We need a small greeter robot for hotel lobbies, clinics and showrooms. Our dealers keep asking for one that children walk up to, so it should read as a small child in boots and not as a screen on a post. It comes with a charging base that it stands on. It should follow a face with its head, wave, salute, talk and listen, and carry a badge or small bag of 0.1 kg on each hand. On the chest goes the 7-inch touch panel that we already buy: 165 × 100 × 5 mm, with 154 × 86 mm lit. We expect to build about 500 a year.

It lives indoors on flat floors and moves at 0.3 m/s. It has to run 4.5 hours on a charge and be full again overnight. On its base it should stay under 950 mm tall, and the base has to fit in 800 × 500 mm of floor. One person must be able to carry the robot, so keep it under 11 kg without the base. Staff will pick it up by the shoulders, 70 N on each, and somebody will lean a hand on its head, 50 N. A 20 N push at the chest shouldn't tip it over, on the base or off it. No joint may trap a child's finger, it must stop before a stair edge, and staff need a stop button.

Dealers pay us about €4,500, so robot and base together have to leave the shop for €2,000 or less, with tooling spread over four years. Dealers also do the repairs, so they should reach the electronics with a screwdriver. How you build it and who makes the parts is up to you.

# The design

## What the brief asks of the structure

I plan for 9 kg of robot and 2 kg of base. Four cases size it:

- **Lift:** 70 N under each shoulder, 140 N against a weight of 88 N. The base's four magnets hold up to 72 N more, so staff tilt the robot off them first.
- **Hand on the head:** 50 N, at worst 90 mm ahead of the neck: 4.5 N m.
- **Push:** 20 N at the chest, 494 mm up: 9.9 N m.
- **Arm:** 0.1 kg in the hand, 251 mm from the shoulder.

## Standing like a child, rolling like a trolley

| Choice | Taken | Alternative | Why it loses |
|---|---|---|---|
| Moving | Rigid legs, a driven wheel in each boot | Walking legs | 88 N on a bent knee, 60 mm off its line, is 5.3 N m; the arm servo stalls at 2.5. It also adds ten or so servos |
| | | One round wheeled base | Steadier, but no longer a child in boots |
| Base | Lifted into two wells, held by magnets | Drive-on ramp | A 48 mm deck at 1:8 needs 380 mm of ramp, which with a 240 mm boot behind it exceeds the 500 mm depth |
| Neck and shoulder pitch | Geared hollow shaft in two bearings | Servo horn alone | Lifting puts about 9 N m across the servo's output bearing |
| Shells | Moulded ABS | Cast polyurethane | A silicone mould lasts some 20 casts, so 500 a year needs about 25 for every shell |

The legs are 40 × 30 × 2 aluminium tubes, joined by a solid hip bar. Knees and ankles are only covers. That leaves twelve driven axes: head pan and nod, four in each arm, and two wheels. The salute needs shoulder pitch, shoulder roll and elbow, so I leave out an upper-arm twist.

## Boots that drive and balance

Each sole is 5 mm steel, about 0.9 kg, which puts weight where it helps. Ball castors at toe and heel keep the robot upright. The 70 mm wheel hangs in a sprung arm, so it keeps its grip when the castors stand on a high spot. At floor level the spring gives 33 N at 25 mm from the pivot and the wheel stands at 56 mm. With the drive's own weight that makes about 18 N on the tyre. Driving forward presses that up to 28 N and braking eases it to 13 N, so at a friction of 0.7 both tyres drive with up to 39 N and brake with up to 19 N.

The edge sensors sit 25 mm up and look 27° down, so they see the floor 48 mm beyond the castors. Stopping from 0.3 m/s at 1.5 m/s² takes 30 mm, plus 9 mm for a reaction of 30 ms.

## Joints that survive being lifted

The armour is screwed to the shoulder's yoke, so lifting bypasses the roll servo. 70 N at 135 mm from the near bearing is 9.4 N m. The bearings' middles are 19 mm apart, so the near one takes about 570 N; a 6804 stands about 2.3 kN. The shaft, 20 mm with a 13 mm bore, sees about 16 MPa at its keyway; even three times that at the notch stays far below the 240 MPa or so at which 6061-T6 yields. A 42:30 gear pair adds torque, and the bore passes the cables. Neck and both shoulders share this module.

| Axis | Needed, N m | Rated, N m |
|---|---|---|
| Shoulder pitch | (0.42 kg × 0.108 m + 0.1 × 0.251) × 9.81 = 0.7 | 1.0 |
| Shoulder roll | 0.7 | 0.8 |
| Elbow | 0.3 | 0.8 |
| Head nod | 0.7 kg × 0.03 m × 9.81 = 0.2 | 0.8 |
| Wheel | 10 N shared by two, × 0.035 m = 0.17 | 0.6 |

The arm and head masses are estimates. Head pan and wrist carry little but friction and inertia.

A hand on the head can overpower the nod servo. At 17° a toe of the head frame then lands on the yoke and takes the load. Two upright braces carry it from the neck's shelf to the spine. Each is 2 × 44 mm with a 22 mm window, 565 mm³, so 4.5 N m on the pair gives 4 MPa. Their bent tabs see more: 88 N at a screw, 7 mm off the upright, on 22 × 2 mm of tab is 42 MPa. 5052-H32 yields at about 160.

## Pieces and how they are made

| Pieces | Material | Process |
|---|---|---|
| Shells, trims, base deck | ABS, walls 2 to 3 mm | Injection moulded, painted |
| Eyes | Black PC | Injection moulded |
| Hands; dummy microphone | ABS; resin | Printed |
| Spine, chest frame, braces, yokes, head frame | 5052, 2 mm | Laser-cut, bent |
| Soles; ankle brackets, swing arms | S235, 5 and 3 mm | Laser-cut, the latter two bent; zinc-plated |
| Leg struts | 6063 tube | Sawn, drilled, milled |
| Hip bar | 6061 | Sawn, milled |
| Shafts, housings, wheel hubs | 6061 | Turned |
| Gear wheels; pinions | Brass; C45 | Hobbed |
| Base bottom | Galvanised sheet | Laser-cut |

Most shells split into a front and a back half, so each leaves its mould along one direction, with about 1.5° of draft. Most of their screws go in from behind, in sunk tubes. The closed fingers would need slides in a mould, so the hands are printed. Sheet metal needs no tooling of its own at 500 a year.

Forty-odd moulds are the largest fixed cost, and the €2,000 aim shapes the arms. Left and right share their armour, upper-arm and forearm halves, which saves six moulds.

## Bought parts, power and leads

I buy eight identical serial-bus servos, two micro servos, two 12 V gearmotors, an Android computer, the camera, speakers and sensors. Two packs of 11.1 V and 3.5 Ah lie in the toes: 77.7 Wh. A 19 V adapter feeds two pads in the base, which meet a sprung pin under each heel. Each pack has its own 1 A charger.

Leg leads climb inside the struts. Arm and head leads pass through the hollow shafts. The stop button on the back cuts the drives and leaves the computer running.

## Building and opening it

The spine, hip bar and struts come first, then the chest frame with its three bearing modules. Leg shells and the finished soles follow, then waist, pelvis, arms and head. The computer and its plugs go in last, before the chest is closed. For service four screws from behind free the chest front. Only the display's folded ribbon ties it to the robot, and that lets it come 180 mm forward.

## Against the brief

| Target | Verdict |
|---|---|
| Under 950 mm tall | Met: 820 mm, about 830 with an arm raised |
| Base within 800 × 500 mm | Met as drawn: 694 × 442 mm; to be checked again with wells for the larger boots |
| Robot under 11 kg | Met by estimate: about 9 kg as drawn; to be weighed with the larger boots |
| 7-inch panel | Met: the housing seats 165 × 100 × 5 mm, and the bezel opens 154 × 86 mm |
| 0.3 m/s | Not shown: 490°/s on a 35 mm radius is 0.299 m/s, with nothing in hand. The 12 V gearmotors' speed under load has to be worked out for a nearly empty pack; if it falls short, they need a faster gearing than 56:1 |
| 4.5 hours | To be tested: 15 W needs 67.5 of 77.7 Wh |
| Full overnight | Met: 3.5 Ah at 1 A, about 4 hours |
| 0.1 kg a hand | Met by estimate with the arm held still: 0.7 N m of 0.8 at the tightest axis; to be tested in motion |
| Follow a face, wave, salute | Pan ±80°, nod ±15°, shoulder pitch to 170°; the gestures are to be tested |
| Talk and listen | To be tested |
| 50 N on the head | Braces met; head frame, shelf and shells to be tested. The head gives way to its stop |
| 70 N at each shoulder | Shafts and bearings met; armour, yokes and the frame's bend corners to be tested. The armour's tip should give about 4 mm |
| 20 N push on the base | Met: about 25 N, where the whole base tips back over its rear feet: (88 N × 109 mm + 20 N × 170 mm) / 528 mm |
| 20 N push on the floor | **Missed:** 88 N × 93 mm / 494 mm = about 17 N at most, and less because the sprung wheels let it lean first |
| No trapped finger | **Missed at the elbow**; to be tested under the chin, where a nod narrows the gap to the chest |
| Stop at a stair edge | To be tested: 39 of 48 mm |
| Stop button | Met |
| Electronics by screwdriver | Met, with a cross and a 2 mm hex driver. The computer and the motion board lie behind the chest front. The power board's lower screws, 384 mm up, lie behind the pelvis's rim and the waist, which in one piece would shut them in. So the waist is split into a front and a back half, for one more mould; its front comes out once the pelvis front is off. The hip bar ends at 377 mm, which leaves the driver's axis 384 − 377 = 7 mm above it |
| €2,000 | Not costed, so open: before release I need quotes for parts, assembly and moulds, the last spread over 4 × 500 = 2,000 robots. Shared arm mouldings, rigid legs and eight identical servos serve it |

The floor push was my trade against the look, but a child who leans on the robot off its base can tip it. So castors and edge sensors must move outward in larger boots, until the lines between the castors lie at least 20 N × 494 mm / 88 N = 112 mm from the centre of mass, plus an allowance for the guessed weight and the lean on the sprung wheels that I still have to work out. The base's wells and rear edge must grow with them, for which 500 − 442 leaves 58 mm of depth. The neck's ball closes its gap to about 1.5 mm, and the armour leaves a finger 14 mm beside the hanging arm. The elbow is still an open V and can swing the forearm against the trunk; a hand caught there is guarded only by the controller's limits and the servo giving way at its rated torque. Each elbow needs a soft cover over the V that still lets it bend for the salute, and a clutch that slips below the servo's 0.8 N m and catches again at one angle only, since the servo's encoder can't see it slip; how hard it then still presses on a hand has to be tested. There are no brakes, so the arms sink when the power goes, and there is no bumper. Both stay open: I have to work out how hard a sinking arm presses on a hand, and fit brakes or dampers at the shoulders if it can trap one. The boots need a bumper strip that stops the wheels, unless tests show that the four obstacle sensors always do so first.

The model that follows has none of these changes yet, and I won't release it without them.

design.py (build123d, millimetres) builds the pieces and their assembly, and ends with product, the parts list, where each made piece names the folder of its shop programs. Part 1 of 5:

FILE: design.py
"""Child-sized reception robot on its charging platform. +x is the robot's left; it faces -y.
Head, trunk and legs are drawn from the centre line and the tyres' contact, the arm's links from their own axes."""
import math
from functools import cache

from build123d import *


# ---------------------------------------------------------------- sizes
FRONT, BACK = -1, 1  # the way along y of a half shell
LEFT, RIGHT = 1, -1  # the way along x of a limb
LIFT = 34  # the tyres' contact above the floor, when docked
WALL, THIN = 2.5, 2  # moulded walls of large shells, and of arms and trims
DRAFT = math.tan(math.radians(1.5))
SHUT_DRAFT = math.tan(math.radians(3))  # on the edges of notches, past which the mould's halves shut on each other
CORNER, THIN_CORNER, RIB_ROOT = WALL / 2, THIN / 2, 0.6  # the radii in the corners between those walls, and at the roots of the forearm's ribs
SEAM, SEAM_DEPTH = 1.2, 0.7  # panel lines
LIP, LIP_HIGH, LIP_PLAY = (1.3, 2.35), 2, 0.15  # the half-lap where two shells meet, from their outer face

# Axes
NOD_Z = 619
SHOULDER_Z, ARM_X = 504, 156
UPPER_ARM, FOREARM = 104, 112  # roll to elbow, elbow to hand
WHEEL_D = 70

# Head; outlines are (x, z), one half from crown to chin
HEAD_Y = 8  # parting of the helmet
HELMET = [(0, 779), (26, 776), (51, 768), (74, 753), (90, 733), (97, 713), (99, 692), (97, 671), (93, 647), (84, 623), (72, 604), (54, 591), (28, 586), (0, 585)]
HELMET_DEPTH = {FRONT: 101, BACK: 94}
CAMERA_Z, CAMERA_LINE = 713, 44  # and the diameter of the panel line round it
CROWN_AT, CROWN_D, CROWN_HALF = (0, -4, 771.5), 68, 30  # the curved line across the crown is a low step
FACE = [(0, 716), (36, 712), (64, 696), (77, 672), (78, 648), (74, 626), (66, 609), (54, 596), (41, 589), (22, 585), (0, 584)]
FACE_POLE, FACE_DEPTH = (0, 652), 89
NOSE = [(0, 646), (4, 643), (6, 632), (9, 621), (12, 613), (8, 607), (0, 605)]
LIPS = [(0, 611), (8, 609), (14, 601), (9, 593), (0, 590)]
EYE_AT, EYE_D, EYE_OUT, EYE_DOWN = (38.5, -69, 642), 39, 21, 12
BROW_Z, BROW_R, BROW_HIGH, BROW_HALF = 677, 149, 9, 80  # arch of the visor
BROW_SEAT = (8, 165)  # rise and radius of the arch in the helmet, which is drafted the other way
BROW_Y, BROW_PLAN_R, BROW_DEEP = -102, 90, 23
CHEEK = [(-44, 652), (-20, 596)]  # (y, z) of the cheek guards' front edge
CHIN_HALF, BROW_END = 59, CHEEK[0][0] - 0.1
EAR_AT, EAR_TILT, EAR_D = (95, HEAD_Y, 637), 22, 75
BAND = [(0, 786), (26, 783), (52, 776), (76, 762), (93, 743), (103, 719), (107, 696), (110, 668)]
BAND_INSIDE, BAND_END = [(0, 781), (26, 777), (51, 768), (74, 753), (90, 733), (97, 713), (99.5, 692), (102, 660)], 674
BAND_HALF = (10, 14)  # half width at the crown and at the ears
NECK_D, NECK_Z = 60, (562, 609)
NECK_BALL, NECK_FLAT, NECK_GAP = 53, 30.5, 1.5  # the neck ends in a ball about the nod's axis, with two flats; the head's opening keeps this gap to it

# Trunk
CHEST = [(0, 565), (30, 565), (55, 564), (76, 559), (90, 547), (98, 529), (100, 505), (100, 475), (99, 451), (93, 431), (80, 418), (60, 410), (32, 406), (0, 405)]
CHEST_POLE, CHEST_DEPTH = (0, 488), 62
RIB_LINE = [(14, 438), (23, 419, 16), (46, 417)]  # the panel lines under the screen
BULGE_Y, BULGE_D = -24, 39
SCREEN_Z, SCREEN, SCREEN_Y = 494, (191, 112), -84
WAIST_Z, WAIST_TOP, WAIST_FOOT = (378, 402), (49, 42), (63, 51)  # half width and half depth
BUCKLE = [(-24, 47), (-18.5, 62)]  # the two arcs on the waist's slope: y of the centre, and diameter
BUCKLE_SLOT_Z = 397
PELVIS = [(0, 394), (35, 394), (64, 392), (81, 383), (89, 370), (86, 354), (68, 330), (40, 311), (16, 305), (0, 304)]
PELVIS_POLE, PELVIS_DEPTH = (0, 365), 59
BADGE_END = 31.5  # ahead of the parting: under the crotch the badge's line ends on a ledge
HIP = [(110, 376), (87, 366), (65, 359, 50), (44, 349, 35), (31, 333), (12, 304), (12, 200), (110, 200)]  # the leg opening
PELVIS_LAND, THIGH_LAND = (383.3, 120), (323.3, 27)  # lowest point and radius of the arcs that blunt the rims at the waist and under the hip
HIP_BLEND = 10  # eases its kinks inside the pelvis

# Legs; rows are (z, inner x, outer x, half depth, fullness)
THIGH = [(215, 28, 90, 31, 2.4), (240, 28, 90, 32, 2.4), (263, 27, 90, 33, 2.4), (285, 25, 91, 35, 2.3), (307, 24, 97, 38, 2.2), (329, 23, 101, 41, 2.1), (350, 23, 96, 40, 2.1), (371, 27, 83, 32, 2.1)]
KNEE_X, KNEE_Z, KNEE_R = 67, (183, 214.8), 53
KNEE_RING_R, KNEE_RING_TOP = 47, 240
KNEE_RING_SEAT = 2  # its straight foot, in the cuff
GATE_POCKET = (8, 0.9)  # wide and deep: in the back of the ring's seat, for what is left of the ring's gate
KNEECAP_AT, KNEECAP, KNEECAP_Z = (62, -42), (21, 10), (204, 251)
KNEE_TONGUE = [(5, 217), (35, 217, 9), (43, 253, 17), (78, 253, 17), (89, 217, 14), (130, 217), (130, 270), (5, 270)]  # what is cut from the cuff's top, as (x, z)
# in the shin's rows the last size is the depth of the flutes
SHIN = [(48, 22, 135, 56, 3), (66, 23, 130, 54.5, 3.2), (88, 24, 126, 52, 3.4), (112, 22, 127, 53, 3.5), (136, 16, 131, 56, 3.6), (156, 12, 133, 58, 3.8), (168, 11, 133, 58, 4.2), (177, 13, 130, 56, 5.5), (182.8, 18, 122, 51, 6)]
SHIN_RIM = 1.5  # the flat on top, under the knee cuff
FLUTES = [(-24, 1), (10, 1), (37, 0.75), (58, 0.34)]  # angle from the front, share of the depth
FOOT = [(72, -134), (102, -131), (126, -121), (140, -100), (144, -70), (143, -30), (140, 15), (139, 55), (138, 84), (130, 101), (111, 107), (78, 107), (52, 101), (33, 87), (19, 55), (11, 15), (6, -30), (4, -70), (8, -100), (20, -121), (43, -131)]
FOOT_POLE, FOOT_Z = (76, -40), (10, 65)
SLIT_X, SLIT_WIDE, SLIT_HIGH = {FRONT: 108, BACK: 76}, 30, 8
FIN = [(0, -34), (-25, -25), (-36, -2), (-29, 24), (-8, 42), (14, 52), (27, 53), (33, 43), (37, 20), (36, -6), (25, -26)]  # (y, z) from the hub
FIN_AT, FIN_LEAN, FIN_THICK, HUB_D = (141, 15, 50), 5, 11, 44
FIN_GROOVE = [(-20, 19), (-6, 37, 40), (20, 46), (21, 43), (-4, 34, 37), (-18, 17)]

# Arms
ARMOUR_IN, ARMOUR_FOOT, ARMOUR_DEPTH = -43, -31, 38  # from the roll axis
ARMOUR = [(-18, 55), (0, 56), (19, 58), (38, 62), (48, 66), (58, 71)]  # (x, z) along the ridge
WING = [(57, 90), (56, 49, 14), (36, 33, 22), (35, -33, 9), (15, -33), (15, -50), (90, -50), (90, 90)]  # what is cut from the hood's flank
PLATE = [(-28.5, -28, 3), (0, -19, 55), (28.5, -28, 3), (28.5, 35, 25), (-28.5, 35, 25)]
STAY_ANGLES, STAY_LONG, STAY_THICK, LOW_RIB = (45, 90), 44, 1.1, 1.8  # the ribs from the armour's post into its roof and along its flank, at their free edges
ARM_DEPTH, ARM_R, DRUM_R, DISC_R, DISC_Y = 23, 24, 35, 37, 31
FINGER_ROOM = 14  # under the armour, beside the hanging arm
FOREARM_ROWS = [(-26, -20, 20, 29.5, 4), (-42, -18.5, 18.5, 29, 4), (-58, -16, 16, 25.5, 4), (-74, -13.5, 13.5, 21, 4), (-90, -13, 13, 19.5, 4)]
CUFF = [(23, -79), (24.5, -89), (19, -108)]  # (r, z)

# Platform, from the floor
DOCK_Y, DOCK_R, DECK_Z, DOCK_BACK = 30, 346, 48, (122, 92)  # the rear edge at the middle and at the corners
DOCK_WALL, DOCK_CORNER = 3, 1.5  # with the radius in the corners between its walls
WELL, WELL_Z = [(-0.5, -137, 58), (148, -137, 64), (147, 20, 200), (143, 110, 30), (19, 110, 58), (2, -15, 200)], 29  # the left foot's well
WELL_GAP = (-93, -33)  # between the toes the wells all but meet, and the wall there is only a low ridge
BAR_AT, BAR = (0, -238), (200, 20, 10)
HATCH_AT, HATCH, HATCH_TURN = (264, 72), (72, 35), -7
LAMP_AT, LAMP = (0, 97), (29, 20, 10)

SHEET, STEEL = 2, 3  # frames of aluminium; what stands on the soles, of steel
SERVO_HALF, SERVO_LUG, HORN_D = 24.5, (8, 10.5), 20  # middle to horn face; the lugs' two faces
SERVO_MIDDLE, SERVO_PITCH, SERVO_WINDOW = 10, (48, 10), (40.5, 20.5)  # standard servo, 40 x 20
HORN_CIRCLE = 14  # 4 x M3
NUT_BAR = (7.5, 18, 3)  # takes the two screws of one lug
LIMITER, LIMITER_FLANGE, LIMITER_HOLE = (4.5, 2.5), (7, 0.5), 4.6  # the steel sleeve that takes an M3 screw's preload where it holds plastic
CLINCH = {3: (4.2, 6.3, 1.5), 4: (5.4, 7.9, 2)}  # hole, body and height of clinch nuts
DOWEL, DOWEL_TIGHT, DOWEL_FREE, DOWEL_DEEP = 4, 3.98, 4.03, 7  # ISO 2338 pins, their reamed holes, and how far they go into solid metal
DOWEL_CORE, DOWEL_SLOT = 3.8, 5  # the second pin of a pair stands in a slot of this length, which points at the first and takes up the scatter of their pitch
BLIND_M3, BLIND_M4, BLIND_DOWEL, RUN_OUT = (3, 8.5, 2.5), (4, 10, 3.3), (DOWEL_TIGHT, 9.5, DOWEL_CORE), 2  # diameter, depth and core hole
MODULE, WHEEL_TEETH, PINION_TEETH, BACKLASH = 1, 42, 30, 0.12
GEAR_CENTRES, GEAR_Z = MODULE * (WHEEL_TEETH + PINION_TEETH) / 2, (5.5, 15)  # heights of a geared joint count from the frame's outer face
BEARING = (20, 32, 7)  # 6804
HOUSING_SEAT, SHAFT_SEAT = BEARING[1] - 0.02, BEARING[0] - 0.01  # N7 and g6: the shaft slides in, so no fitting force crosses the balls
HOUSING_LONG, HOUSING_D, HOUSING_CIRCLE = 26, (35, 49, 38), 42  # spigot, flange, barrel
SHAFT_BORE, SHAFT_END, SHAFT_FLANGE, SHAFT_CIRCLE = 13, -30, (36, 46, 52), 28  # the flange's diameter and faces
SHAFT_BODY, SHAFT_PILOT = 24, 18
CLIP_GROOVE, CLIP_Z = (19, 1.3), -HOUSING_LONG - 0.1  # DIN 471 for a shaft of 20, with end play for the stack's tolerances
KEY, KEY_Z, KEY_FLOOR = (4, 12), 7.5, 8
PAN_RANGE, PITCH_RANGE, NOD_RANGE, NOD_STOP = (-80, 80), (-40, 170), (-15, 15), 17
HOUSING_SCREW_TURN, STOP_SCREW_TURN = 40, 120  # each way from the middle of the stop pin's sweep
STOP_PIN, STOP_PIN_Z, STOP_PIN_R, STOP_PIN_SEAT, STOP_SPACER = (3, 14), 3.4, 11, 2.98, 2
YOKE_WIDE, YOKE_REACH, YOKE_NUTS = 34, 29, [(-10, 13), (10, 13)]
FRAME_X, FRAME_Y, FRAME_Z = ARM_X - YOKE_REACH - SHAFT_FLANGE[2], 28, NOD_Z - YOKE_REACH - SHAFT_FLANGE[2]
STRUT_X, STRUT_Y, STRUT_Z = (36, 76), 15, (76, WAIST_Z[0])  # tube 40 x 30 x 2
POST_X = sum(STRUT_X) / 2  # the leg shells are screwed through the strut's front wall
SPINE_Z, HIP_Z = (346, 445), 362
HIP_BAR = (2 * (STRUT_X[0] - SHEET), 2 * STRUT_Y)  # long and square
SPINE_NOTCH = (8, 380, 399)  # the legs' leads are laid in from the front: y of its end, and its heights
SHELF_HALF, FRAME_EAR = 50, 551  # the neck's shelf; the top of the ears that take the chest's upper screws
BRACE_Y, BRACE_FOOT, BRACE_REACH, BRACE_WINDOW = 22, 408, 52, 22  # half depth, lower end, and x of its tabs' ends
BRACE_EAR = (-40, 12)  # y and height of the ears that carry the computer
COMPUTER, COMPUTER_Z = (100, 64), 468
SOLE_Z, SOLE_THICK, MOTOR_X = 10, 5, 101  # the thick soles keep the weight low
SOLE_TOP = SOLE_Z + SOLE_THICK
ANKLE_X, ANKLE_WIDE, ANKLE_Y, ANKLE_Z, ANKLE_PITCH = 59, 30, (17.5, 24, 36), (72, 84, 96, 108), 17  # y of toe, screws and back; z of step, dowels, screws and top
SOLE_STEP = {FRONT: -116, BACK: 92}  # the sole is cut back behind each slit
SOLE = [(8, -129, 56), (94, -129, 3), (94, SOLE_STEP[FRONT], 3), (124, SOLE_STEP[FRONT], 5), (139, -92, 40), (137, 0, 200), (133, 102, 20), (90, 102, 3), (90, SOLE_STEP[BACK], 3), (33, SOLE_STEP[BACK], 36), (11, -10, 200)]
DROOP = 4  # each wheel hangs so far below the castors when it is off the floor
SWING_X, SWING_WEB, PIVOT = (78, MOTOR_X), (-21, -42), (-56, 28)  # between the swing arm's cheeks; y of its web; (y, z) of its pin
PIVOT_PIN, PIVOT_TIGHT, PIVOT_FREE, PIVOT_BLOCK = (6, 30), 5.98, 6.03, (22.4, 25, 20)
SPRING_AT, SPRING_WIRE, SPRING_D, SPRING_COILS, SPRING_FREE, SPRING_FITTED = (sum(SWING_X) / 2, -31), 1.5, 14, 7, 33, 26  # 3.8 N/mm, for 18 N on the tyre at rest
POST_STEM, POST_GUIDE, POST_HEAD = (6, 7), 10, (16, 2)
HUB_Z, HUB_RIM, HUB_BOSS, SET_SCREW_Z = (5, 17), 58, (20, 23.5), 19.5  # from the gearmotor's face; the boss's diameter and end
CASTORS, CASTOR_TURNS = [(76, -110), (112, 84)], (0, -45)  # at the toe's tip and in the heel's outer corner
BALL_D, CASTOR_CUP, CASTOR_FLANGE, CASTOR_HOLES = 25.4, 29, 2.2, [(-20, 0), (20, 0)]
CELL_D = 18.5  # 18650 cells in their sleeve, three in a triangle
PACK_AT, PACK, PACK_PLAY = (43, -73), (2 * CELL_D, 68, CELL_D * (1 + math.sqrt(3) / 2)), 0.4
PACK_PAD, PAD_SQUEEZED = (12, 56, 2), 1.4
STRAP_PITCH, STRAP_LONG = 58, 67
EDGE_AT, EDGE_Z, EDGE_DIP = {FRONT: (101, -109), BACK: (83, 85)}, 25, 27
EDGE_BRACKET, EDGE_SCREWS = (18, 17.5, 7.5), [(-5, 13.5), (5, 13.5)]  # wide, and from the sensor to the ends of foot and plate
RANGER_X, RANGER, RANGER_TAB, RANGER_SCREW = {FRONT: 116, BACK: 68}, (10, 5), (11, 2), 7  # the obstacle sensors hang over the sole's steps and look level through the slits
PIN_AT, PIN_Z = (58, 50), 9
PACK_PLUG_AT, PACK_PLUG, FOOT_PLUG_AT, FOOT_PLUG = (18, -45), (12, 22, 5.5), (30.5, 18), (25, 25, 10)
COVER_POSTS, COVER_CORES = [(44, -115), (122, -94), (44, 60), (116, 56)], (35, 39, 39, 42)  # each is cored up to the wall
REST_PADS = [(116, -106, 16), (126, 44, 12), (24, -15, 12)]  # (x, y, d): the docked soles lie on them and on the magnets, and the tyres hang free
MAGNETS, MAGNET, MAGNET_STUD = [(30, -102), (56, 82)], (16, 4.5), (3, 7)  # the platform's catch; tilting the robot by its shoulders peels the soles off
POWER_BOARD, POWER_Z = (62, 64), 412
MOTION_BOARD, MOTION_Z = (70, 56), 475
BOARD_THICK, BOARD_EDGE, STANDOFF = 1.6, 4, 8
MICRO_SERVO, MICRO_Z = (12, 23), (-77, -56)
SPINDLE_D, SPINDLE_Z, SPINDLE_PIN_Z = 10, (-80.5, -124), -119
HAND_BORE = (SPINDLE_D + 0.1, 0.5 - FOREARM - SPINDLE_Z[1])  # drilled to size after printing
DISPLAY, DISPLAY_LIT, BEZEL_THICK = (165, 100, 5), (154, 86), 2  # 7-inch panel
DISPLAY_SEAT, RIB, RIB_PITCH = (158, 92), 1.4, 36
DOCK_PLATE_Z = (3, 3.8)


# ---------------------------------------------------------------- shapes that many pieces use
def across(y=0):
    """Sketches (x, z) at y; its heights run toward the front."""
    return Plane.XZ.offset(-y)


def both(half):
    """A whole outline from its left half, which starts and ends on the centre line."""
    return [*half, *((-p[0], *p[1:]) for p in half[-2:0:-1])]


def polar(radius, count, first=0):
    turns = [math.radians(first + 360 * k / count) for k in range(count)]
    return [(radius * math.cos(t), radius * math.sin(t)) for t in turns]


def swung(points, angle):
    """Points (u, v), turned about the origin."""
    c, s = math.cos(math.radians(angle)), math.sin(math.radians(angle))
    return [(u * c - v * s, u * s + v * c) for u, v in points]


def grid(width, height, at=(0, 0)):
    return [(at[0] + i * width / 2, at[1] + j * height / 2) for i in (-1, 1) for j in (-1, 1)]


def oblong(width, height, radius=0, at=(0, 0)):
    return [(at[0] + i * width / 2, at[1] + j * height / 2, radius) for i, j in ((-1, -1), (1, -1), (1, 1), (-1, 1))]


def oval(half_u, half_v, at=(0, 0), n=2):
    return [(at[0] + half_u * u / (r := (abs(u) ** n + abs(v) ** n) ** (1 / n)), at[1] + half_v * v / r) for u, v in polar(1, 24, 7.5)]


def flowing(points, height=0):
    """A smooth closed outline."""
    return Wire([Edge.make_spline([Vector(u, v, height) for u, v in points], periodic=True)])


def inset(points, by, count=36):
    """Points of a smooth outline, moved inward."""
    line = flowing(points).edge()
    spots = [(line @ (k / count), line % (k / count)) for k in range(count)]
    turn = math.copysign(1, sum(p.cross(t).Z for p, t in spots))
    return [(p.X - turn * by * t.Y, p.Y + turn * by * t.X) for p, t in spots]


def rounded(corners, by=0, height=0):
    """A closed outline of lines and arcs from corners (u, v, radius), moved inward."""
    spots = [Vector(c[0], c[1], height) for c in corners]
    turn = math.copysign(1, sum(a.cross(b).Z for a, b in zip(spots, spots[1:] + spots[:1])))
    bends = []
    for k, corner in enumerate(corners):
        a, b = (spots[k] - spots[k - 1]).normalized(), (spots[(k + 1) % len(spots)] - spots[k]).normalized()
        angle = math.atan2(a.cross(b).Z, a.dot(b))
        p = spots[k] + Vector(-a.Y - b.Y, a.X + b.X) * (turn * by / (1 + a.dot(b)))
        r = max(corner[2] - by * math.copysign(1, angle * turn), 0.3) if corner[2:] and corner[2] else 0
        run = r * math.tan(abs(angle) / 2)
        bends.append((p - a * run, p + (b - a).normalized() * r * (1 / math.cos(angle / 2) - 1), p + b * run) if r else (p,))
    edges = []
    for bend, following in zip(bends, bends[1:] + bends[:1]):
        edges += [Edge.make_three_point_arc(*bend)] if len(bend) > 1 else []
        edges += [Edge.make_line(bend[-1], following[0])] if (bend[-1] - following[0]).length > 1e-5 else []
    return Wire(edges)


def prism(corners, start, end, at=Plane.XY, by=0, draft=DRAFT):
    """An extrusion that narrows from start to end by its draft, or widens if that is negative."""
    base = Plane(at.origin + at.z_dir * start, z_dir=at.z_dir * (end - start))
    bar = Solid.extrude(at * Face(rounded(corners, by, start)), at.z_dir * (end - start))
    flanks = [f for f in bar.faces() if abs(f.normal_at().dot(at.z_dir)) < 0.5]
    return bar.draft(flanks, base, math.degrees(math.atan(draft))) if draft else bar


def turned(profile, at=Plane.XY, by=0):
    """A body of revolution about the plane's normal, from corners (r, z, radius)."""
    return at * Solid.revolve(Plane.XZ * Face(rounded(profile, by)), 360, Axis.Z)


def peg(start, way, length, d, draft=0):
    """A round pin or hole that widens from its start by its draft in degrees."""
    at = Plane(start, z_dir=way)
    return Solid.make_cone(d / 2, d / 2 + length * math.tan(math.radians(draft)), length, at) if draft else Solid.make_cylinder(d / 2, length, at)


def blind(start, way, d, deep, core, run_out=RUN_OUT):
    """A tapped or reamed hole, whose core hole runs on and ends in the drill's point."""
    end = deep + run_out
    return turned([(0, 0), (d / 2, 0), (d / 2, deep), (core / 2, deep), (core / 2, end), (0, end + 0.3 * core)], Plane(start, z_dir=way))


def block(x, y, z):
    return Solid.make_box(x[1] - x[0], y[1] - y[0], z[1] - z[0], Plane((x[0], y[0], z[0])))


def dome(outline, pole, depth, n, wall=0, flat=0.1, at=Plane.XY, way=1):
    """A crowned body over a smooth outline, ending in a flat at its pole; n = 2 is an ellipsoid, 4 a cushion. With a wall: the room inside."""
    points, high = inset(outline, wall), depth - wall
    reach = sum(math.dist(p, pole) for p in points) / len(points)
    lean = 2 * DRAFT * high / reach
    turns = [math.acos(flat ** (n / 2)) * (k / 300) ** 2 for k in range(301)]
    rises = [(math.sin(t) / math.sin(turns[-1])) ** (2 / n) for t in turns]
    fine = [(math.cos(t) ** (2 / n) * (1 - lean * h), high * h) for t, h in zip(turns, rises)]
    run = [0]
    for a, b in zip(fine, fine[1:]):
        run.append(run[-1] + math.hypot((a[0] - b[0]) * reach, a[1] - b[1]))
    levels = [min(zip(run, fine), key=lambda r: abs(r[0] - run[-1] * k / 10))[1] for k in range(11)]
    levels[0] = (1 + lean / high, -1) if wall else levels[0]
    return Solid.make_loft([at * flowing([(pole[0] + s * (u - pole[0]), pole[1] + s * (v - pole[1])) for u, v in points], way * h) for s, h in levels])


def hollowed(rows, wall):
    """Rows of the room inside a limb, which runs past both open ends."""
    out = []
    for k, (z, x0, x1, depth, shape) in enumerate(rows):
        a, b = rows[max(k - 1, 0)], rows[min(k + 1, len(rows) - 1)]
        w0, w1, wd = (wall * math.hypot(1, (b[i] - a[i]) / (b[0] - a[0])) for i in (1, 2, 3))
        past = math.copysign(0.5 * bool(wall), rows[-1][0] - rows[0][0]) * ((k == len(rows) - 1) - (k == 0))
        out.append((z + past, x0 + w0, x1 - w1, depth - wd, shape))
    return out


def on_section(row, angle, n, way, wall, dip=0):
    """A point of a limb's section, at an angle from its crown; the flanks lean in by the draft."""
    z, x0, x1, depth, _ = row
    u, v, half, past = math.sin(math.radians(angle)), abs(math.cos(math.radians(angle))), (x1 - x0) / 2, bool(wall)
    r = (abs(u) ** n + v ** n) ** (-1 / n) * (1 - dip / half)
    return Vector((x0 + x1) / 2 + u * r * (half - 2 * DRAFT * depth * v * r), way * ((depth + past) * v * r - past), z)


def limb(rows, way, wall=0):
    """The front or back half of a limb that stands along z. With a wall: the room inside."""
    sections = []
    for row in hollowed(rows, wall):
        points = [on_section(row, angle, row[4], way, wall) for angle in range(-90, 91, 9)]
        sections.append(Wire([Edge.make_spline(points, parameters=list(range(len(points)))), Edge.make_line(points[-1], points[0])]))
    return Solid.make_loft(sections)


def seam(corners, way, skin, width=SEAM):
    """A panel line round an outline (x, z), sunk as far as the given skin; without a width, a shallow pocket."""
    line = prism(corners, -way * 5, -way * 120, across(), 0, 0)
    return (line - prism(corners, 0, -way * 121, across(), width, 0) if width else line) - skin


def ring_seam(start, way, d, skin):
    """A round panel line, sunk as far as the given skin."""
    return peg(start, way, 30, d, 0.6) - peg(start, way, 30, d - 2 * SEAM, -0.6) - skin


def scoop(cutter, form):
    """Sinks the patch of a front slope that an upright cutter covers, straight back, so that its lower edge is a ledge."""
    patch = form.faces().filter_by(GeomType.BSPLINE)[0] & cutter
    return Solid.extrude(Pos(0, -1, 0) * patch.face(), (0, 1 + SEAM_DEPTH, 0))


def creases(shape, angle=25):
    """The edges at which two faces meet at more than this angle."""
    pairs = [(edge, [face.normal_at(edge @ 0.5) for face in shape.faces() if edge in face.edges()]) for edge in shape.edges()]
    return [edge for edge, normals in pairs if normals[0].get_angle(normals[-1]) > angle]


def lap(form, spans, way, y=0):
    """Along a shell's rim, within spans of (x, z): the lip that the front half adds, or the rebate that the back half loses."""
    play = LIP_PLAY * (way == BACK)
    outer, inner = (section(form(FRONT, by), across(y), mode=Mode.PRIVATE) for by in (LIP[0] - play, LIP[1] + 4 * play))
    strips = [(outer - inner) & across(y) * Face(rounded([(x0, z0), (x1, z0), (x1, z1), (x0, z1)], -play)) for (x0, x1), (z0, z1) in spans]
    return [Solid.extrude(face, (0, LIP_HIGH + play, 0)) for strip in strips for face in strip.faces()]


def each_side(*spans):
    return [((side * x0, side * x1), z) for side in (LEFT, RIGHT) for (x0, x1), z in spans]


def one(shape):
    """The main body of a shape, without the crumbs that a cut leaves."""
    return shape.solids().sort_by(SortBy.VOLUME)[-1]


# ---------------------------------------------------------------- the skin: outer bodies, and with a wall the rooms inside them
def ear_plane(side):
    tilt = math.radians(EAR_TILT)
    return Plane((side * EAR_AT[0], *EAR_AT[1:]), x_dir=(0, 1, 0), z_dir=(side * math.cos(tilt), 0, -math.sin(tilt)))


def eye_plane(side):
    out, down = math.radians(EYE_OUT), math.radians(EYE_DOWN)
    return Plane((side * EYE_AT[0], *EYE_AT[1:]), z_dir=(side * math.sin(out) * math.cos(down), -math.cos(out) * math.cos(down), -math.sin(down)))


def half_space(way, y=0):
    return block((-500, 500), sorted((y, y + way * 500)), (-500, 1000))


@cache
def helmet_dome(way, wall=0):
    return dome(both(HELMET), (0, CAMERA_Z), HELMET_DEPTH[way], 2.25, wall, 0.17 if way == FRONT else 0.08, across(HEAD_Y), -way)


@cache
def helmet_form(way, wall=0):
    """The helmet with the barrels of both ear cups."""
    r, past = EAR_D / 2 - wall, bool(wall)
    barrel = [(0, -30), (r + 2, -30), (r, past), (0, past)]
    with BuildPart() as form:
        add(helmet_dome(way, wall))
        add([turned(barrel, ear_plane(side)) & half_space(way, HEAD_Y - way * past) for side in (LEFT, RIGHT)])
    return form.part


def brow_arch(rise, y0, y1, draft=1, r=None):
    """All that lies under the visor's arch, raised by so much at y0."""
    r = r or BROW_R + rise
    return peg((0, y0, BROW_Z + rise - r), (0, y1 - y0, 0), abs(y1 - y0), 2 * r, draft)


def cheek_line(by=0):
    """All that lies in front of the cheek guards."""
    (y0, z0), (y1, z1) = CHEEK
    return prism([(y0, z0 + 60), (y0, z0), (y1 + (y1 - y0) / 2, z1 + (z1 - z0) / 2), (-140, 560), (-140, z0 + 60)], -110, 110, Plane.YZ, by, 0)


@cache
def face_opening():
    with BuildPart() as opening:
        add(brow_arch(BROW_SEAT[0], 10, -130, 0.6, BROW_SEAT[1]) & cheek_line())
        add(prism(oblong(2 * CHIN_HALF, 70, 0, (0, 595)), -HEAD_Y - 3, 70, across(), draft=-DRAFT))
    return opening.part


@cache
def face_form(wall=0):
    r = EYE_D / 2 + 0.3 + wall * 0.4
    with BuildPart() as form:
        add(dome(both(FACE), FACE_POLE, FACE_DEPTH, 3.2, wall, 0.12, across(HEAD_Y)))
        add([turned([(0, -wall), (r, -wall), (r + 12, 14 - wall), (0, 14 - wall)], eye_plane(side)) for side in (LEFT, RIGHT)], mode=Mode.SUBTRACT)
        add(dome(both(NOSE), (0, 617), 33, 2.3, wall, 0.12, across(-58)))
        add(dome(both(LIPS), (0, 601), 33, 2.8, wall, 0.15, across(-44)))
    return form.part


@cache
def brow_form(wall=0):
    r, axis, end = BROW_PLAN_R, Plane((0, BROW_Y + BROW_PLAN_R, 0)), BROW_END + 2 * wall
    with BuildPart() as form:
        add(brow_arch(BROW_HIGH + 0.6 - wall, -40, -110, -0.7))
        add(brow_arch(wall - 0.7, -40, -110, 0.7), mode=Mode.SUBTRACT)
        add(turned([(0, 640), (r + 2 - wall, 640), (r - wall, BROW_Z + 3, 4), (r - 7 - wall, BROW_Z + 12), (0, BROW_Z + 12)], axis), mode=Mode.INTERSECT)
        add(peg(axis.origin + Vector(0, BROW_DEEP + wall, 630), (0, 0, 1), 70, 2 * r), mode=Mode.SUBTRACT)
        add(prism([(-BROW_HALF, end), (BROW_HALF, end), (BROW_HALF - 2, -120), (2 - BROW_HALF, -120)], 630, 700, by=wall, draft=0), mode=Mode.INTERSECT)
    return form.part


def band_stations():
    """(point, outward way, half width) along the headband's crest, from ear to ear."""
    crest = Edge.make_spline([Vector(x, 0, z) for x, z in [*((-x, z) for x, z in BAND[:0:-1]), *BAND]])
    spots = [(crest @ (k / 20), crest % (k / 20)) for k in range(21)]
    return [(p, Vector(-t.Z, 0, t.X), BAND_HALF[0] + (BAND_HALF[1] - BAND_HALF[0]) * (BAND[0][1] - p.Z) / (BAND[0][1] - BAND[-1][1])) for p, t in spots]


@cache
def band_form(wall=0):
    sections = []
    for p, out, half in band_stations():
        row = (0, wall - half, half - wall, 15 - wall, 3)
        flat = [on_section(row, angle, 4.5, 1, 0) for angle in range(-90, 91, 15)]
        points = [p + out * (q.Y - 15) + Vector(0, HEAD_Y + q.X, 0) for q in flat]
        sections.append(Wire([Edge.make_spline(points, parameters=list(range(len(points)))), Edge.make_line(points[-1], points[0])]))
    return Solid.make_loft(sections)


@cache
def chest_dome(way, wall=0):
    return dome(both(CHEST), CHEST_POLE, CHEST_DEPTH, 5, wall, 0.6, across(), -way)


@cache
def chest_form(way, wall=0):
    """The chest with its collars for neck, shoulders and waist."""
    past = bool(wall)
    half = half_space(way, -way * past)
    a, b = WAIST_TOP[0] - 2, WAIST_TOP[1] - 1
    with BuildPart() as form:
        add(chest_dome(way, wall))
        add(turned([(0, 550), (36.5 - wall, 550), (36.5 - wall, 568 - wall, 3 - wall), (0, 571 - wall)]) & half)
        for side in (LEFT, RIGHT):
            add(turned([(0, 85), (31 - wall, 85), (31 - wall, 102 - wall), (0, 104 - wall)], Plane((0, 0, SHOULDER_Z), z_dir=(side, 0, 0))) & half)
        add(limb([(WAIST_Z[1] + 0.3, -a, a, b, 2.6), (425, -a - 4, a + 4, b + 4, 2.6)], way, wall))
        if way == FRONT:  # the bulge over the waist's buckle
            add(peg((0, BULGE_Y, WAIST_Z[1] + 0.3 - past), (0, 0, 1), 22, BULGE_D - 2 * wall, 10))
    return form.part


@cache
def screen_form(wall=0):
    """The tray of the screen, tapered toward the chest like a monitor's back."""
    levels = [(-SCREEN_Y + bool(wall), wall), (CHEST_DEPTH + 8 + wall * 0.4, wall + 0.4), (CHEST_DEPTH + wall, 8.4 + wall * 0.4)]
    return Solid.make_loft([across() * rounded(oblong(*SCREEN, by + THIN if wall else 4, (0, SCREEN_Z)), by, height) for height, by in levels], ruled=True)


@cache
def waist_form(wall=0):
    levels = [(WAIST_Z[0] - (wall > 0), WAIST_FOOT), (sum(WAIST_Z) / 2, [(a + b) / 2 - 1 for a, b in zip(WAIST_FOOT, WAIST_TOP)]), (WAIST_Z[1] - wall, WAIST_TOP)]
    return Solid.make_loft([flowing(oval(a - wall * 0.9, b - wall * 0.9, n=2.5), z) for z, (a, b) in levels])


def hip_opening(side, way, by=0, draft=-DRAFT, blend=0):
    return prism([(side * x, z, *(r or [blend])) for x, z, *r in HIP], way * 3, -way * 70, across(), by, draft)


@cache
def pelvis_form(way, wall=0):
    with BuildPart() as form:
        add(dome(both(PELVIS), PELVIS_POLE, PELVIS_DEPTH, 2.5, wall, 0.2, across(), -way))
        add([hip_opening(side, way, -wall, -DRAFT / 2) for side in (LEFT, RIGHT)], mode=Mode.SUBTRACT)
    return form.part


def pelvis_room(way):
    with BuildPart() as room:
        add(dome(both(PELVIS), PELVIS_POLE, PELVIS_DEPTH, 2.5, WALL, 0.2, across(), -way))
        add([hip_opening(side, way, -WALL, -DRAFT / 2, HIP_BLEND) for side in (LEFT, RIGHT)], mode=Mode.SUBTRACT)
        fillet([e for e in creases(room.part) if way * (e @ 0.5).Y > 0], CORNER)
    return room.part


@cache
def thigh_form(way, wall=0):
    return limb(THIGH, way, wall)


def shin_section(row, way, wall):
    def point(angle, dip):
        return on_section(row, angle, 2.3, way, wall, dip * row[4])
    marks = [(-180 - FLUTES[0][0], FLUTES[0][1]), *FLUTES, (180 - FLUTES[-1][0], FLUTES[-1][1])]
    edges = []
    for (a, dip_a), (b, dip_b) in zip(marks, marks[1:]):
        angles = [max(a, -90) + (min(b, 90) - max(a, -90)) * k / 6 for k in range(7)]
        shares = [(angle - a) / (b - a) for angle in angles]
        power = 6 if a < -90 else 2
        edges.append(Edge.make_spline([point(angle, (2 * s - 1) ** power * (dip_a + (dip_b - dip_a) * s)) for angle, s in zip(angles, shares)], parameters=list(range(7))))
    return Wire([*edges, Edge.make_line(point(90, 0), point(-90, 0))])


@cache
def shin_form(way, wall=0):
    """The fluted boot, with the stub that leads out to the ankle fin."""
    stub = turned([(0, 110), (15 - wall, 110), (15 - wall, 136 - wall), (0, 137 - wall)], Plane((0, 0, 74), z_dir=(1, 0, 0)))
    with BuildPart() as form:
        add(Solid.make_loft([shin_section(row, way, wall) for row in hollowed(SHIN, wall)]))
        add(stub & half_space(way, -way * bool(wall)))
    return form.part


def knee_plane():
    return Plane((KNEE_X, 0, 0), x_dir=(0, 1, 0))


def fin_plane():
    lean = math.radians(FIN_LEAN)
    return Plane(FIN_AT, x_dir=(0, 1, 0), z_dir=(math.cos(lean), 0, math.sin(lean)))


@cache
def foot_form(wall=0):
    """The boot's cover, with the leaning pad that the ankle fin stands on."""
    slope, foot = math.tan(math.radians(FIN_LEAN)), FOOT_Z[0] - bool(wall)
    pad = oblong(30, 44, 7, (FIN_AT[0] + slope * (FIN_AT[2] - foot) - 15, FIN_AT[1]))
    with BuildPart() as form:
        add(dome(FOOT, FOOT_POLE, FOOT_Z[1] - FOOT_Z[0], 3.6, wall, 0.3, Plane.XY.offset(FOOT_Z[0])))
        add(prism(pad, foot, 46 - wall, by=wall, draft=slope))
    return form.part


@cache
def fin_form(wall=0):
    return dome(FIN, (0, 0), FIN_THICK, 2.6, wall, 0.68)


@cache
def armour_form(way, wall=0):
    """Half of the flared hood, with half of the stub toward the chest."""
    def section(x, top, by):
        d, past = ARMOUR_DEPTH - by, bool(wall)
        corners = [(-past, top - by), (d * 0.3, top - by - 1, 30), (d, top - by - 9, 25 - by), (d, ARMOUR_FOOT + by + 1, 5 - min(by, 4)), (-past, ARMOUR_FOOT + by)]
        return Plane((x, 0, 0), x_dir=(way * DRAFT, 1, 0), z_dir=(1, -way * DRAFT, 0)) * rounded([(way * c[0], *c[1:]) for c in corners])
    end = [(ARMOUR_IN + wall, ARMOUR[0][1] - 20, 2 + wall), (ARMOUR_IN + 4 + wall * 0.9, ARMOUR[0][1] - 10, 0.8 + wall), (ARMOUR_IN + 12 + wall * 0.5, ARMOUR[0][1] - 3, 0.1 + wall)]
    stub = peg((-52 - bool(wall), 0, 0), (1, 0, 0), 15, 56 - 2 * wall)
    with BuildPart() as form:
        add(Solid.make_loft([*(section(*e) for e in end), *(section(x, top, wall) for x, top in ARMOUR)]))
        add(stub & half_space(way, -way * bool(wall)))
    return form.part


@cache
def upper_arm_form(way, wall=0):
    """Half of the upper arm, from its round head in the armour to the elbow's drum."""
    d, past = ARM_DEPTH - wall, bool(wall)
    shank = [(-ARM_R, ARM_R, ARM_R - 0.1), (-ARM_R, -34), (-19, -UPPER_ARM + 25), (19, -UPPER_ARM + 25), (ARM_R, -34), (ARM_R, ARM_R, ARM_R - 0.1)]
    with BuildPart() as form:
        add(prism(shank, way * past, -way * d, across(), wall))
        fillet([e for e in form.faces().sort_by(Axis((0, 0, 0), (0, way, 0)))[-1].edges() if e.center().Z > -UPPER_ARM + 26], 8 - wall)
        add(turned([(0, -past), (DRUM_R - wall, -past), (DRUM_R - wall - 0.6, d, 3 - wall), (0, d)], Plane((0, 0, -UPPER_ARM), x_dir=(0, 0, -1), z_dir=(0, way, 0))))
    return form.part


def elbow_plane(way):
    return Plane((0, 0, 0), x_dir=(0, 0, 1), z_dir=(0, way, 0))


def under_disc(way):
    r, h = DISC_R, SERVO_HALF
    return turned([(0, -2), (r + 1.5, -2), (r + 0.1, h), (r - 1.2, h), (r - 1.2, DISC_Y + 2), (0, DISC_Y + 2)], elbow_plane(way))


@cache
def forearm_form(way, wall=0):
    """Half of the forearm, hollowed round the elbow's drum, with the spigot for the cuff."""
    rows = [*FOREARM_ROWS[:-1], (FOREARM_ROWS[-1][0] + wall * 1.25, *FOREARM_ROWS[-1][1:])]
    with BuildPart() as form:
        add(limb(rows, way, wall))
        add(peg((0, -way * 2, 0), (0, way, 0), 40, 2 * (DISC_R + 1 + wall), 0.6) if wall else under_disc(way), mode=Mode.SUBTRACT)
        add(prism(oblong(60, 10, 0, (0, FOREARM_ROWS[-1][0] + wall - 5)), way * 2, -way * 30, across(), draft=-0.02), mode=Mode.SUBTRACT)
    return form.part


DOCK_BACK_R = (DOCK_R ** 2 + (DOCK_BACK[0] - DOCK_BACK[1]) ** 2) / (2 * (DOCK_BACK[0] - DOCK_BACK[1]))  # the shallow arc of the rear edge
BLEND_SUNK = 0.05  # the deck's radii run out so far inside the face that they meet


def hatch_plane():
    return Plane((*HATCH_AT, DECK_Z)).rotated((0, 0, HATCH_TURN))


def foot_well(side, wall):
    """What a well takes from the deck, with its bevelled mouth; with a wall, what it takes from the room below."""
    plan = [(side * x, y, r) for x, y, r in WELL]
    with BuildPart() as form:
        add(prism(plan, WELL_Z - wall, DECK_Z + 1, by=-wall, draft=-2 * DRAFT))
        fillet(form.faces().sort_by(Axis.Z)[0].edges(), DOCK_CORNER + wall)
        if wall == DOCK_WALL:
            add(prism(plan, DECK_Z - wall + BLEND_SUNK, DECK_Z + 1, by=-3 * wall, draft=0))
            fillet(form.faces().filter_by(Plane.XY).sort_by(Axis.Z)[1].inner_wires()[0].edges(), DOCK_CORNER)
        else:
            add(prism(plan, DECK_Z - 2.5 - wall * 0.6, DECK_Z + 1, by=-wall, draft=-1))
    return form.part


def well_pad(x, y, z, d, wall):
    """A pad on a well's floor, blended into it; with a wall, the room inside."""
    r, floor = d / 2 - wall, WELL_Z - wall - BLEND_SUNK
    root = r + (z - WELL_Z) * math.tan(math.radians(4))
    return turned([(0, z - wall), (r, z - wall, DOCK_CORNER * bool(wall)), (root, floor, DOCK_CORNER), (root + 2, floor), (root + 2, floor - 1), (0, floor - 1)], Plane((x, y, 0)))


@cache
def deck_form(wall=0):
    w, top, foot, inside = wall, DECK_Z - wall, 1.5 - bool(wall), wall == DOCK_WALL
    cove = [(DOCK_BACK_R - w - DOCK_CORNER + u, top - DOCK_CORNER + BLEND_SUNK + v) for u, v in polar(DOCK_CORNER, 16)[:5]]  # four facets for the radius under the rear edge
    crest = cove if inside else [(DOCK_BACK_R - w, top - 1.5)]
    back = [(DOCK_BACK_R + 2 - w, -5), *crest, (DOCK_BACK_R - 3 - w, top + 1.5), (DOCK_BACK_R + 300, top + 1.5), (DOCK_BACK_R + 300, -5)]
    edge, bead, root = (max(r, DOCK_CORNER) for r in (4 - w, 3.2 - w, 1 + w))
    rim = [(0, foot), (DOCK_R + 1 - w, foot), (DOCK_R - w, top - 11, edge), (DOCK_R - 6 - w, top - 11, root), (DOCK_R - 6.5 - w, top - 5.5, bead), (DOCK_R - 12.5 - w, top - 5.5, root), (DOCK_R - 13 - w, top, bead), (0, top)]
    with BuildPart() as form:
        add(turned(rim, Plane((0, DOCK_Y, 0), x_dir=(0, 1, 0))))
        split(bisect_by=Plane.YZ)
        add(turned(back, Plane((0, DOCK_BACK[0] - DOCK_BACK_R, 0), x_dir=(0, -1, 0))), mode=Mode.SUBTRACT)
        mirror(about=Plane.YZ)
        for side in (LEFT, RIGHT):
            add(foot_well(side, w), mode=Mode.SUBTRACT)
        pads = [(side * x, y, LIFT + SOLE_Z, d) for side in (LEFT, RIGHT) for x, y, d in REST_PADS] + [(side * PIN_AT[0], PIN_AT[1], LIFT + PIN_Z - 3, 20) for side in (LEFT, RIGHT)]
        pads += [(side * x, y, LIFT + SOLE_Z - MAGNET[1], MAGNET[0] + 4) for side in (LEFT, RIGHT) for x, y in MAGNETS]
        add([well_pad(*pad, w) for pad in pads])
        long, wide, high = BAR
        add(Solid.make_loft([rounded(oblong(long, wide, 7, BAR_AT), w + by, top + z) for z, by in ((-1, -4), (0.6, -1), (2, -0.1), (high - 2.5, 0.3), (high - 0.7, 1.5), (high, 3.5))], ruled=True))
        step = prism(oblong(long - 32, wide, 5 + w, (BAR_AT[0], BAR_AT[1] - 7)), top - 1, top + 4, by=w, draft=0.2)
        add(step.fillet(DOCK_CORNER, step.faces().sort_by(Axis.Z)[-1].edges()) if inside else step)
        add(prism(oblong(LAMP[0] + 9, LAMP[1] + 9, 12, LAMP_AT), top - 0.3, top + 1.5, by=w, draft=0.3))
        recess = oblong(HATCH[0] + 1, HATCH[1] + 1, 3)
        add([prism(recess, -2 - w, 1, hatch_plane(), -w, -DRAFT), prism(recess, -1.5 - w * 0.6, 1, hatch_plane(), -w, -1)], mode=Mode.SUBTRACT)
    return form.part

# ---------------------------------------------------------------- screw posts; each plane lies on a boss's face and looks at the screw's head
def post(x, z, y, way=BACK):
    return Plane((x, y, z), z_dir=(0, way, 0))


def boss(at, d=6.2, length=70):
    return peg(at.origin, -at.z_dir, length, d, 0.6)


def spigot(at):
    """Locates a boss in the frame or in the well that it meets."""
    return peg(at.origin + at.z_dir * 1.8, -at.z_dir, 2, 4.7, 1)


def pilot(at, depth=10.5, d=2.45):
    return peg(at.origin + at.z_dir * 2, -at.z_dir, depth + 2, d, -0.55)


def stepped_pilot(at, d, step, depth):
    """Cores a long boss nearly to the wall; the screw passes the wide part and bites behind the step."""
    return pilot(at, step, d) + pilot(at.offset(-step), depth - step)


def well(at, gap=SHEET, length=130, d=9.6):
    """The tube in which a screw's head is sunk; it ends on a sheet of that gap, or on the boss."""
    return peg(at.origin + at.z_dir * gap, at.z_dir, length, d, 1)


def well_bore(at):
    return turned([(0, -1), (2.5, -1), (2.45, SHEET), (1.6, SHEET), (1.6, WELL_SEAT), (3.1, WELL_SEAT), (5.4, WELL_SEAT + 130), (0, WELL_SEAT + 130)], at)


def turned_round(at, by=0):
    """The same post, seen from its other end."""
    return Plane(at.origin - at.z_dir * by, z_dir=-at.z_dir)


def sleeve(at, gap, parting=0):
    """The part of a well that reaches past the parting."""
    return well(at, gap, abs(at.origin.Y - parting) - gap + 1)


WELL_SEAT = SHEET + 2.5
HELMET_LAPS, CHEST_LAPS = each_side(((32, 110), (686, 790))), each_side(((42, 110), (540, 570)), ((58, 110), (400, 468)))
PELVIS_LAPS = each_side(((68, 95), (372, 395)), ((10, 34), (314, 332)))
THIGH_LAPS, SHIN_LAPS = [((0, 120), (219, 318))], [((0, 70), (52, 152)), ((80, 140), (94, 178))]
HELMET_POSTS = [post(side * x, z, -30) for side in (LEFT, RIGHT) for x, z in ((48, 752), (81, 702))]
FACE_POSTS = [post(side * x, z, -30) for side in (LEFT, RIGHT) for x, z in ((49, 613), (64, 650))]
HEAD_FRAME_Y, HEAD_WINDOW = 72, (38, 686)
HEAD_FRAME_POSTS = [post(x, z, HEAD_FRAME_Y, FRONT) for x, z in ((-10, 664), (-10, 716), (-32, 690))]
CAMERA_Y, CAMERA_SEAT = -72, -91.6
CAMERA_POSTS = [post(x, z, CAMERA_Y) for x, z in grid(28, 28, (0, CAMERA_Z))]
TOUCH_AT = (0, -30, 762)  # under the crown, ahead of the nod's axis
FOIL_AT, FOIL = (0, -22), (50, 36, 0.2)  # the touch sensor's electrode, stuck to the inside of the crown
TOUCH_POSTS = [post(x, TOUCH_AT[2], TOUCH_AT[1]) for x in (-11, 11)]
BAND_PEGS = [(side * 26, HEAD_Y, 768) for side in (LEFT, RIGHT)]
CHEST_POSTS = [post(side * 60, z, FRAME_Y) for side in (LEFT, RIGHT) for z in (442, 543)]
SPIGOT_SLOT = (5.6, 5)  # in the chest frame; the four point at their middle, so the shell stays centred however it shrinks
CHEST_BOSS = 13  # the solid end of a post that reaches across the chest
SCREEN_POSTS, SCREEN_BOSS = [post(x, z, -CHEST_DEPTH) for x, z in grid(96, 48, (0, SCREEN_Z - 4))], 11
RIBBON_Z = 512
SCREEN_WINDOW = oblong(26, 8, 3, (0, RIBBON_Z))
STOP_AT, SWITCH_AT = (0, 516), (36, 516)
PELVIS_POSTS = [post(side * POST_X, 369, -STRUT_Y) for side in (LEFT, RIGHT)]
THIGH_POSTS = [post(POST_X, z, -STRUT_Y) for z in (256, 306)]
SHIN_POSTS = [post(POST_X, z, -STRUT_Y) for z in (122, 162)]
MIC_AT, MIC_WAY = (67, -31, 320), (47, -19)
FIN_SCREWS = [(-9, -11), (9, -11)]
FIN_POSTS = [Plane(fin_plane().from_local_coords((u, v, 0)), z_dir=fin_plane().z_dir) for u, v in FIN_SCREWS]
ARM_POSTS = [post(x, z, -SERVO_LUG[0]) for x, z in ((0, -52), (-22, -UPPER_ARM), (22, -UPPER_ARM))]
FOREARM_POST = post(0, -47, -8)
ARMOUR_POST, ARMOUR_BOSS = post(6, 30, 0), 10.5  # ties the armour's halves together, over the arm's head and behind the plates; the length of its solid end
DOCK_POSTS = [*((x, y + DOCK_Y) for x, y in polar(322, 10, 0)[5:]), (322, DOCK_Y), *((side * x, y) for side in (LEFT, RIGHT) for x, y in ((180, 92), (75, -86), (76, 78), (190, -90), (115, -190), (250, -20))), (0, -200)]
DOCK_FEET = [(side * x, y) for side in (LEFT, RIGHT) for x, y in ((300, 60), (200, -205), (75, -102), (76, 100))]


# ---------------------------------------------------------------- head
def nod_ball(radius):
    return Solid.make_sphere(radius, Plane((0, 0, NOD_Z), x_dir=(0, 0, 1), z_dir=(1, 0, 0)))


def head_notches():
    """The opening round the neck's ball, and the holes for the headband's pegs."""
    x, r = NECK_FLAT + NECK_GAP, NECK_BALL + NECK_GAP
    flats = [(x + 1, HEAD_Y), (x, r), (-x, r), (-x - 1, HEAD_Y), (-x, -r), (x, -r)]
    return [nod_ball(r) & prism(flats, 570, NECK_Z[1], draft=0), *(peg(at, (0, 0, 1), 14, 5.3) for at in BAND_PEGS)]


def camera_seat():
    return turned([(0, -6), (15.5, -6), (15.5, 0), (18.3, 0), (24, 2.2), (0, 2.2)], post(0, CAMERA_Z, CAMERA_SEAT, FRONT))


def make_helmet_front():
    small = CAMERA_POSTS + TOUCH_POSTS
    crown = block((-CROWN_HALF, CROWN_HALF), (-CROWN_D, CROWN_AT[1]), (CROWN_AT[2], HELMET[0][1])) - peg(CROWN_AT, (0, 0, 1), 10, CROWN_D)
    with BuildPart() as piece:
        add(helmet_form(FRONT))
        add(helmet_form(FRONT, WALL) - [*map(boss, HELMET_POSTS), *(boss(at, 4.6) for at in small)], mode=Mode.SUBTRACT)
        add([*map(spigot, HELMET_POSTS), *lap(helmet_dome, HELMET_LAPS, FRONT, HEAD_Y)])
        add([*(pilot(at, 15) for at in HELMET_POSTS), *(pilot(at, 9, 1.85) for at in small)], mode=Mode.SUBTRACT)
        add([face_opening(), camera_seat(), crown, *head_notches()[1:]], mode=Mode.SUBTRACT)
        add(ring_seam((0, CAMERA_Y, CAMERA_Z), (0, -1, 0), CAMERA_LINE, helmet_dome(FRONT, SEAM_DEPTH)), mode=Mode.SUBTRACT)
    return one(piece.part)


def make_helmet_back():
    wells = HELMET_POSTS + FACE_POSTS
    with BuildPart() as piece:
        add(helmet_form(BACK))
        add(helmet_form(BACK, WALL) - [*(well(at, 0) for at in wells), *map(boss, HEAD_FRAME_POSTS)], mode=Mode.SUBTRACT)
        add([sleeve(at, 0, HEAD_Y) for at in wells])
        add([*map(well_bore, wells), *(pilot(at, 15) for at in HEAD_FRAME_POSTS), *head_notches(), *lap(helmet_dome, HELMET_LAPS, BACK, HEAD_Y)], mode=Mode.SUBTRACT)
    return one(piece.part)


def mouth():
    return [prism([(-8, 601.6), (0, 603, 8), (8, 601.6), (0, 599.6, 8)], 60, 90, across(), draft=0) - face_form(1), peg((0, -60, 601), (0, -1, 0), 25, 2.5)]


def make_face_mask():
    with BuildPart() as room:
        add(face_form(THIN))
        fillet(ShapeList(e for e in creases(room.part) if (e @ 0.5).Y < 0).sort_by(SortBy.LENGTH)[-2:], THIN_CORNER)  # round the eyes' sockets
    with BuildPart() as piece:
        add(face_form())
        add(room.part - [boss(at) for at in FACE_POSTS], mode=Mode.SUBTRACT)
        add([spigot(at) for at in FACE_POSTS])
        add(brow_arch(-0.2, 20, -110, -0.7), mode=Mode.INTERSECT)
        add([*(pilot(at, 14) for at in FACE_POSTS), head_notches()[0]], mode=Mode.SUBTRACT)
        add(mouth(), mode=Mode.SUBTRACT)
    return one(piece.part)


def make_brow_trim():
    with BuildPart() as piece:
        add(brow_form())
        add(brow_room(), mode=Mode.SUBTRACT)
    return one(piece.part)


def brow_room(wall=THIN):
    """The visor is cored from behind."""
    r, axis = BROW_PLAN_R, Plane((0, BROW_Y + BROW_PLAN_R, 0))
    with BuildPart() as room:
        add(brow_arch(BROW_HIGH + 0.6 - wall, -40, -110, -0.7))
        add(brow_arch(wall - 0.7, -40, -110, 0.7), mode=Mode.SUBTRACT)
        add(turned([(0, 640), (r + 1 - wall, 640), (r - 1 - wall, BROW_Z + 3, 4), (r - 8 - wall, BROW_Z + 12), (0, BROW_Z + 12)], axis), mode=Mode.INTERSECT)
        add(prism([(-BROW_HALF, -35), (BROW_HALF, -35), (BROW_HALF - 2, -120), (2 - BROW_HALF, -120)], 630, 700, by=wall + 0.3, draft=0), mode=Mode.INTERSECT)
        if wall == THIN:
            fillet([e for e in creases(room.part) if (e @ 0.5).Y < -41], THIN_CORNER)
    return room.part


def band_arch(by=0):
    """All that lies under the headband."""
    points = [Vector(x + math.copysign(by, x) * bool(x), HEAD_Y - 60, z + by) for x, z in [*((-x, z) for x, z in BAND_INSIDE[:0:-1]), *BAND_INSIDE]]
    return Solid.extrude(Face(Wire([Edge.make_spline(points), Edge.make_line(points[-1], points[0])])), (0, 120, 0))


def ear_clearance():
    return [turned([(0, -30), (EAR_D / 2 + 2.3, -30), (EAR_D / 2 + 0.3, 0), (EAR_D / 2 + 0.3, 10), (0, 10)], ear_plane(side)) for side in (LEFT, RIGHT)]


def make_headband():
    with BuildPart() as piece:
        add(band_form())
        add(band_form(THIN), mode=Mode.SUBTRACT)
        add(band_arch(), mode=Mode.SUBTRACT)
        add(ear_clearance(), mode=Mode.SUBTRACT)
        split(bisect_by=Plane.XY.offset(BAND_END))
        add([peg((x, y, z + 2), (0, 0, 1), 11.8, 4.9, 0.5) for x, y, z in BAND_PEGS])
    return one(piece.part)


def make_ear_ring():
    """Its floor carries the speaker."""
    r = EAR_D / 2
    inner = r - WALL - 0.1
    profile = [(inner - 2, -5), (inner - 0.1, -5), (inner, 0), (r, 0), (r - 0.6, 4, 4), (r - 4, 8, 2), (29.3, 8), (29.15, 5.5), (17, 5.5), (17, 3.5), (20.1, 3.5), (20.2, 1), (21.7, 1), (21.8, 3.5), (inner - 2.2, 3.5)]
    with BuildPart() as piece:
        add(turned(profile))
        add(turned([(27.7, 5.5), (27.9, 4.9, 0.4), (29.1, 4.9, 0.4), (29.15, 5.5)]), mode=Mode.SUBTRACT)  # a groove for what is left of the cap's gate
    return piece.part


def cap_form(d, high, wall=0):
    """A round crowned cap."""
    r, h = d / 2 - wall, high - wall
    edge = 2.5 - wall * 0.7
    with BuildPart() as form:
        with BuildSketch(Plane.XZ):
            with BuildLine():
                Polyline((0, h), (0, -bool(wall)), (r + 0.05 * bool(wall), -bool(wall)), (r - 0.1, edge))
                RadiusArc((r - 0.1, edge), (0, h), -((r - 0.1) ** 2 + (h - edge) ** 2) / (2 * (h - edge)))
            make_face()
        revolve(axis=Axis.Z)
    return form.part


EAR_CAP, EYE_HIGH, HUB_HIGH = (58, 13), 8, 10
SOUND_HOLE, SOUND_PITCH, SOUND_RINGS = 2.6, 4.2, 5


def make_ear_cap():
    with BuildPart() as piece:
        add(cap_form(*EAR_CAP))
        add(cap_form(*EAR_CAP, THIN), mode=Mode.SUBTRACT)
        with BuildSketch():  # sound holes over half the cone's area, which pass speech to 4.5 kHz
            with Locations((0, 0), *(spot for k in range(1, SOUND_RINGS + 1) for spot in polar(SOUND_PITCH * k, 6 * k))):
                Circle(SOUND_HOLE / 2)
        extrude(amount=EAR_CAP[1] + 1, mode=Mode.SUBTRACT)
    return piece.part


def make_eye():
    with BuildPart() as piece:
        add(cap_form(EYE_D, EYE_HIGH))
        add(cap_form(EYE_D, EYE_HIGH, THIN), mode=Mode.SUBTRACT)
    return piece.part


def make_camera_ring():
    with BuildPart() as piece:
        add(turned([(13.8, -2.5), (15.3, -2.5), (15.4, 0), (18, 0), (17.6, 2.2, 1.5), (14.6, 2.2), (14.55, 0.8), (13.8, 0.8)]))
    return piece.part


WINDOW_THICK = 1


def make_camera_window():
    with BuildPart() as piece:
        with BuildSketch():
            Circle(14.4)
        extrude(amount=WINDOW_THICK)
    return piece.part


CHEEK_Y = SERVO_HALF + SHEET + CLINCH[3][2]  # the faces of a yoke's nuts
NECK_POSTS = [Plane((side * CHEEK_Y, y, NOD_Z - YOKE_REACH + z), z_dir=(side, 0, 0)) for side in (LEFT, RIGHT) for y, z in YOKE_NUTS]


@cache
def neck_form(wall=0):
    r, (low, high), past = NECK_D / 2 - wall, NECK_Z, bool(wall)
    flats = prism(oblong(2 * NECK_FLAT, 3 * NECK_BALL), high + past, low - 1, by=wall, draft=0.01)
    stem = peg((0, 0, low - past), (0, 0, 1), 30, 2 * r - 0.2, 0.6)
    with BuildPart() as form:
        add(nod_ball(NECK_BALL - wall) & flats if wall else nod_ball(NECK_BALL) + stem)
        fillet([e for e in creases(form.part) if low + 1 < (e @ 0.5).Z < high], THIN_CORNER)
        add(stem if wall else flats, mode=Mode.ADD if wall else Mode.INTERSECT)
    return form.part


@cache
def neck_blank():
    """Two pads inside each flat lie on the yoke's nuts."""
    pads = [prism(oblong(6, 7, 0, (at.offset(3.1).origin.X, at.origin.Y)), NECK_Z[1] - 1, NECK_Z[0], draft=-0.012) for at in NECK_POSTS]
    with BuildPart() as piece:
        add(neck_form())
        add(neck_form(THIN) - pads, mode=Mode.SUBTRACT)
    return one(piece.part)
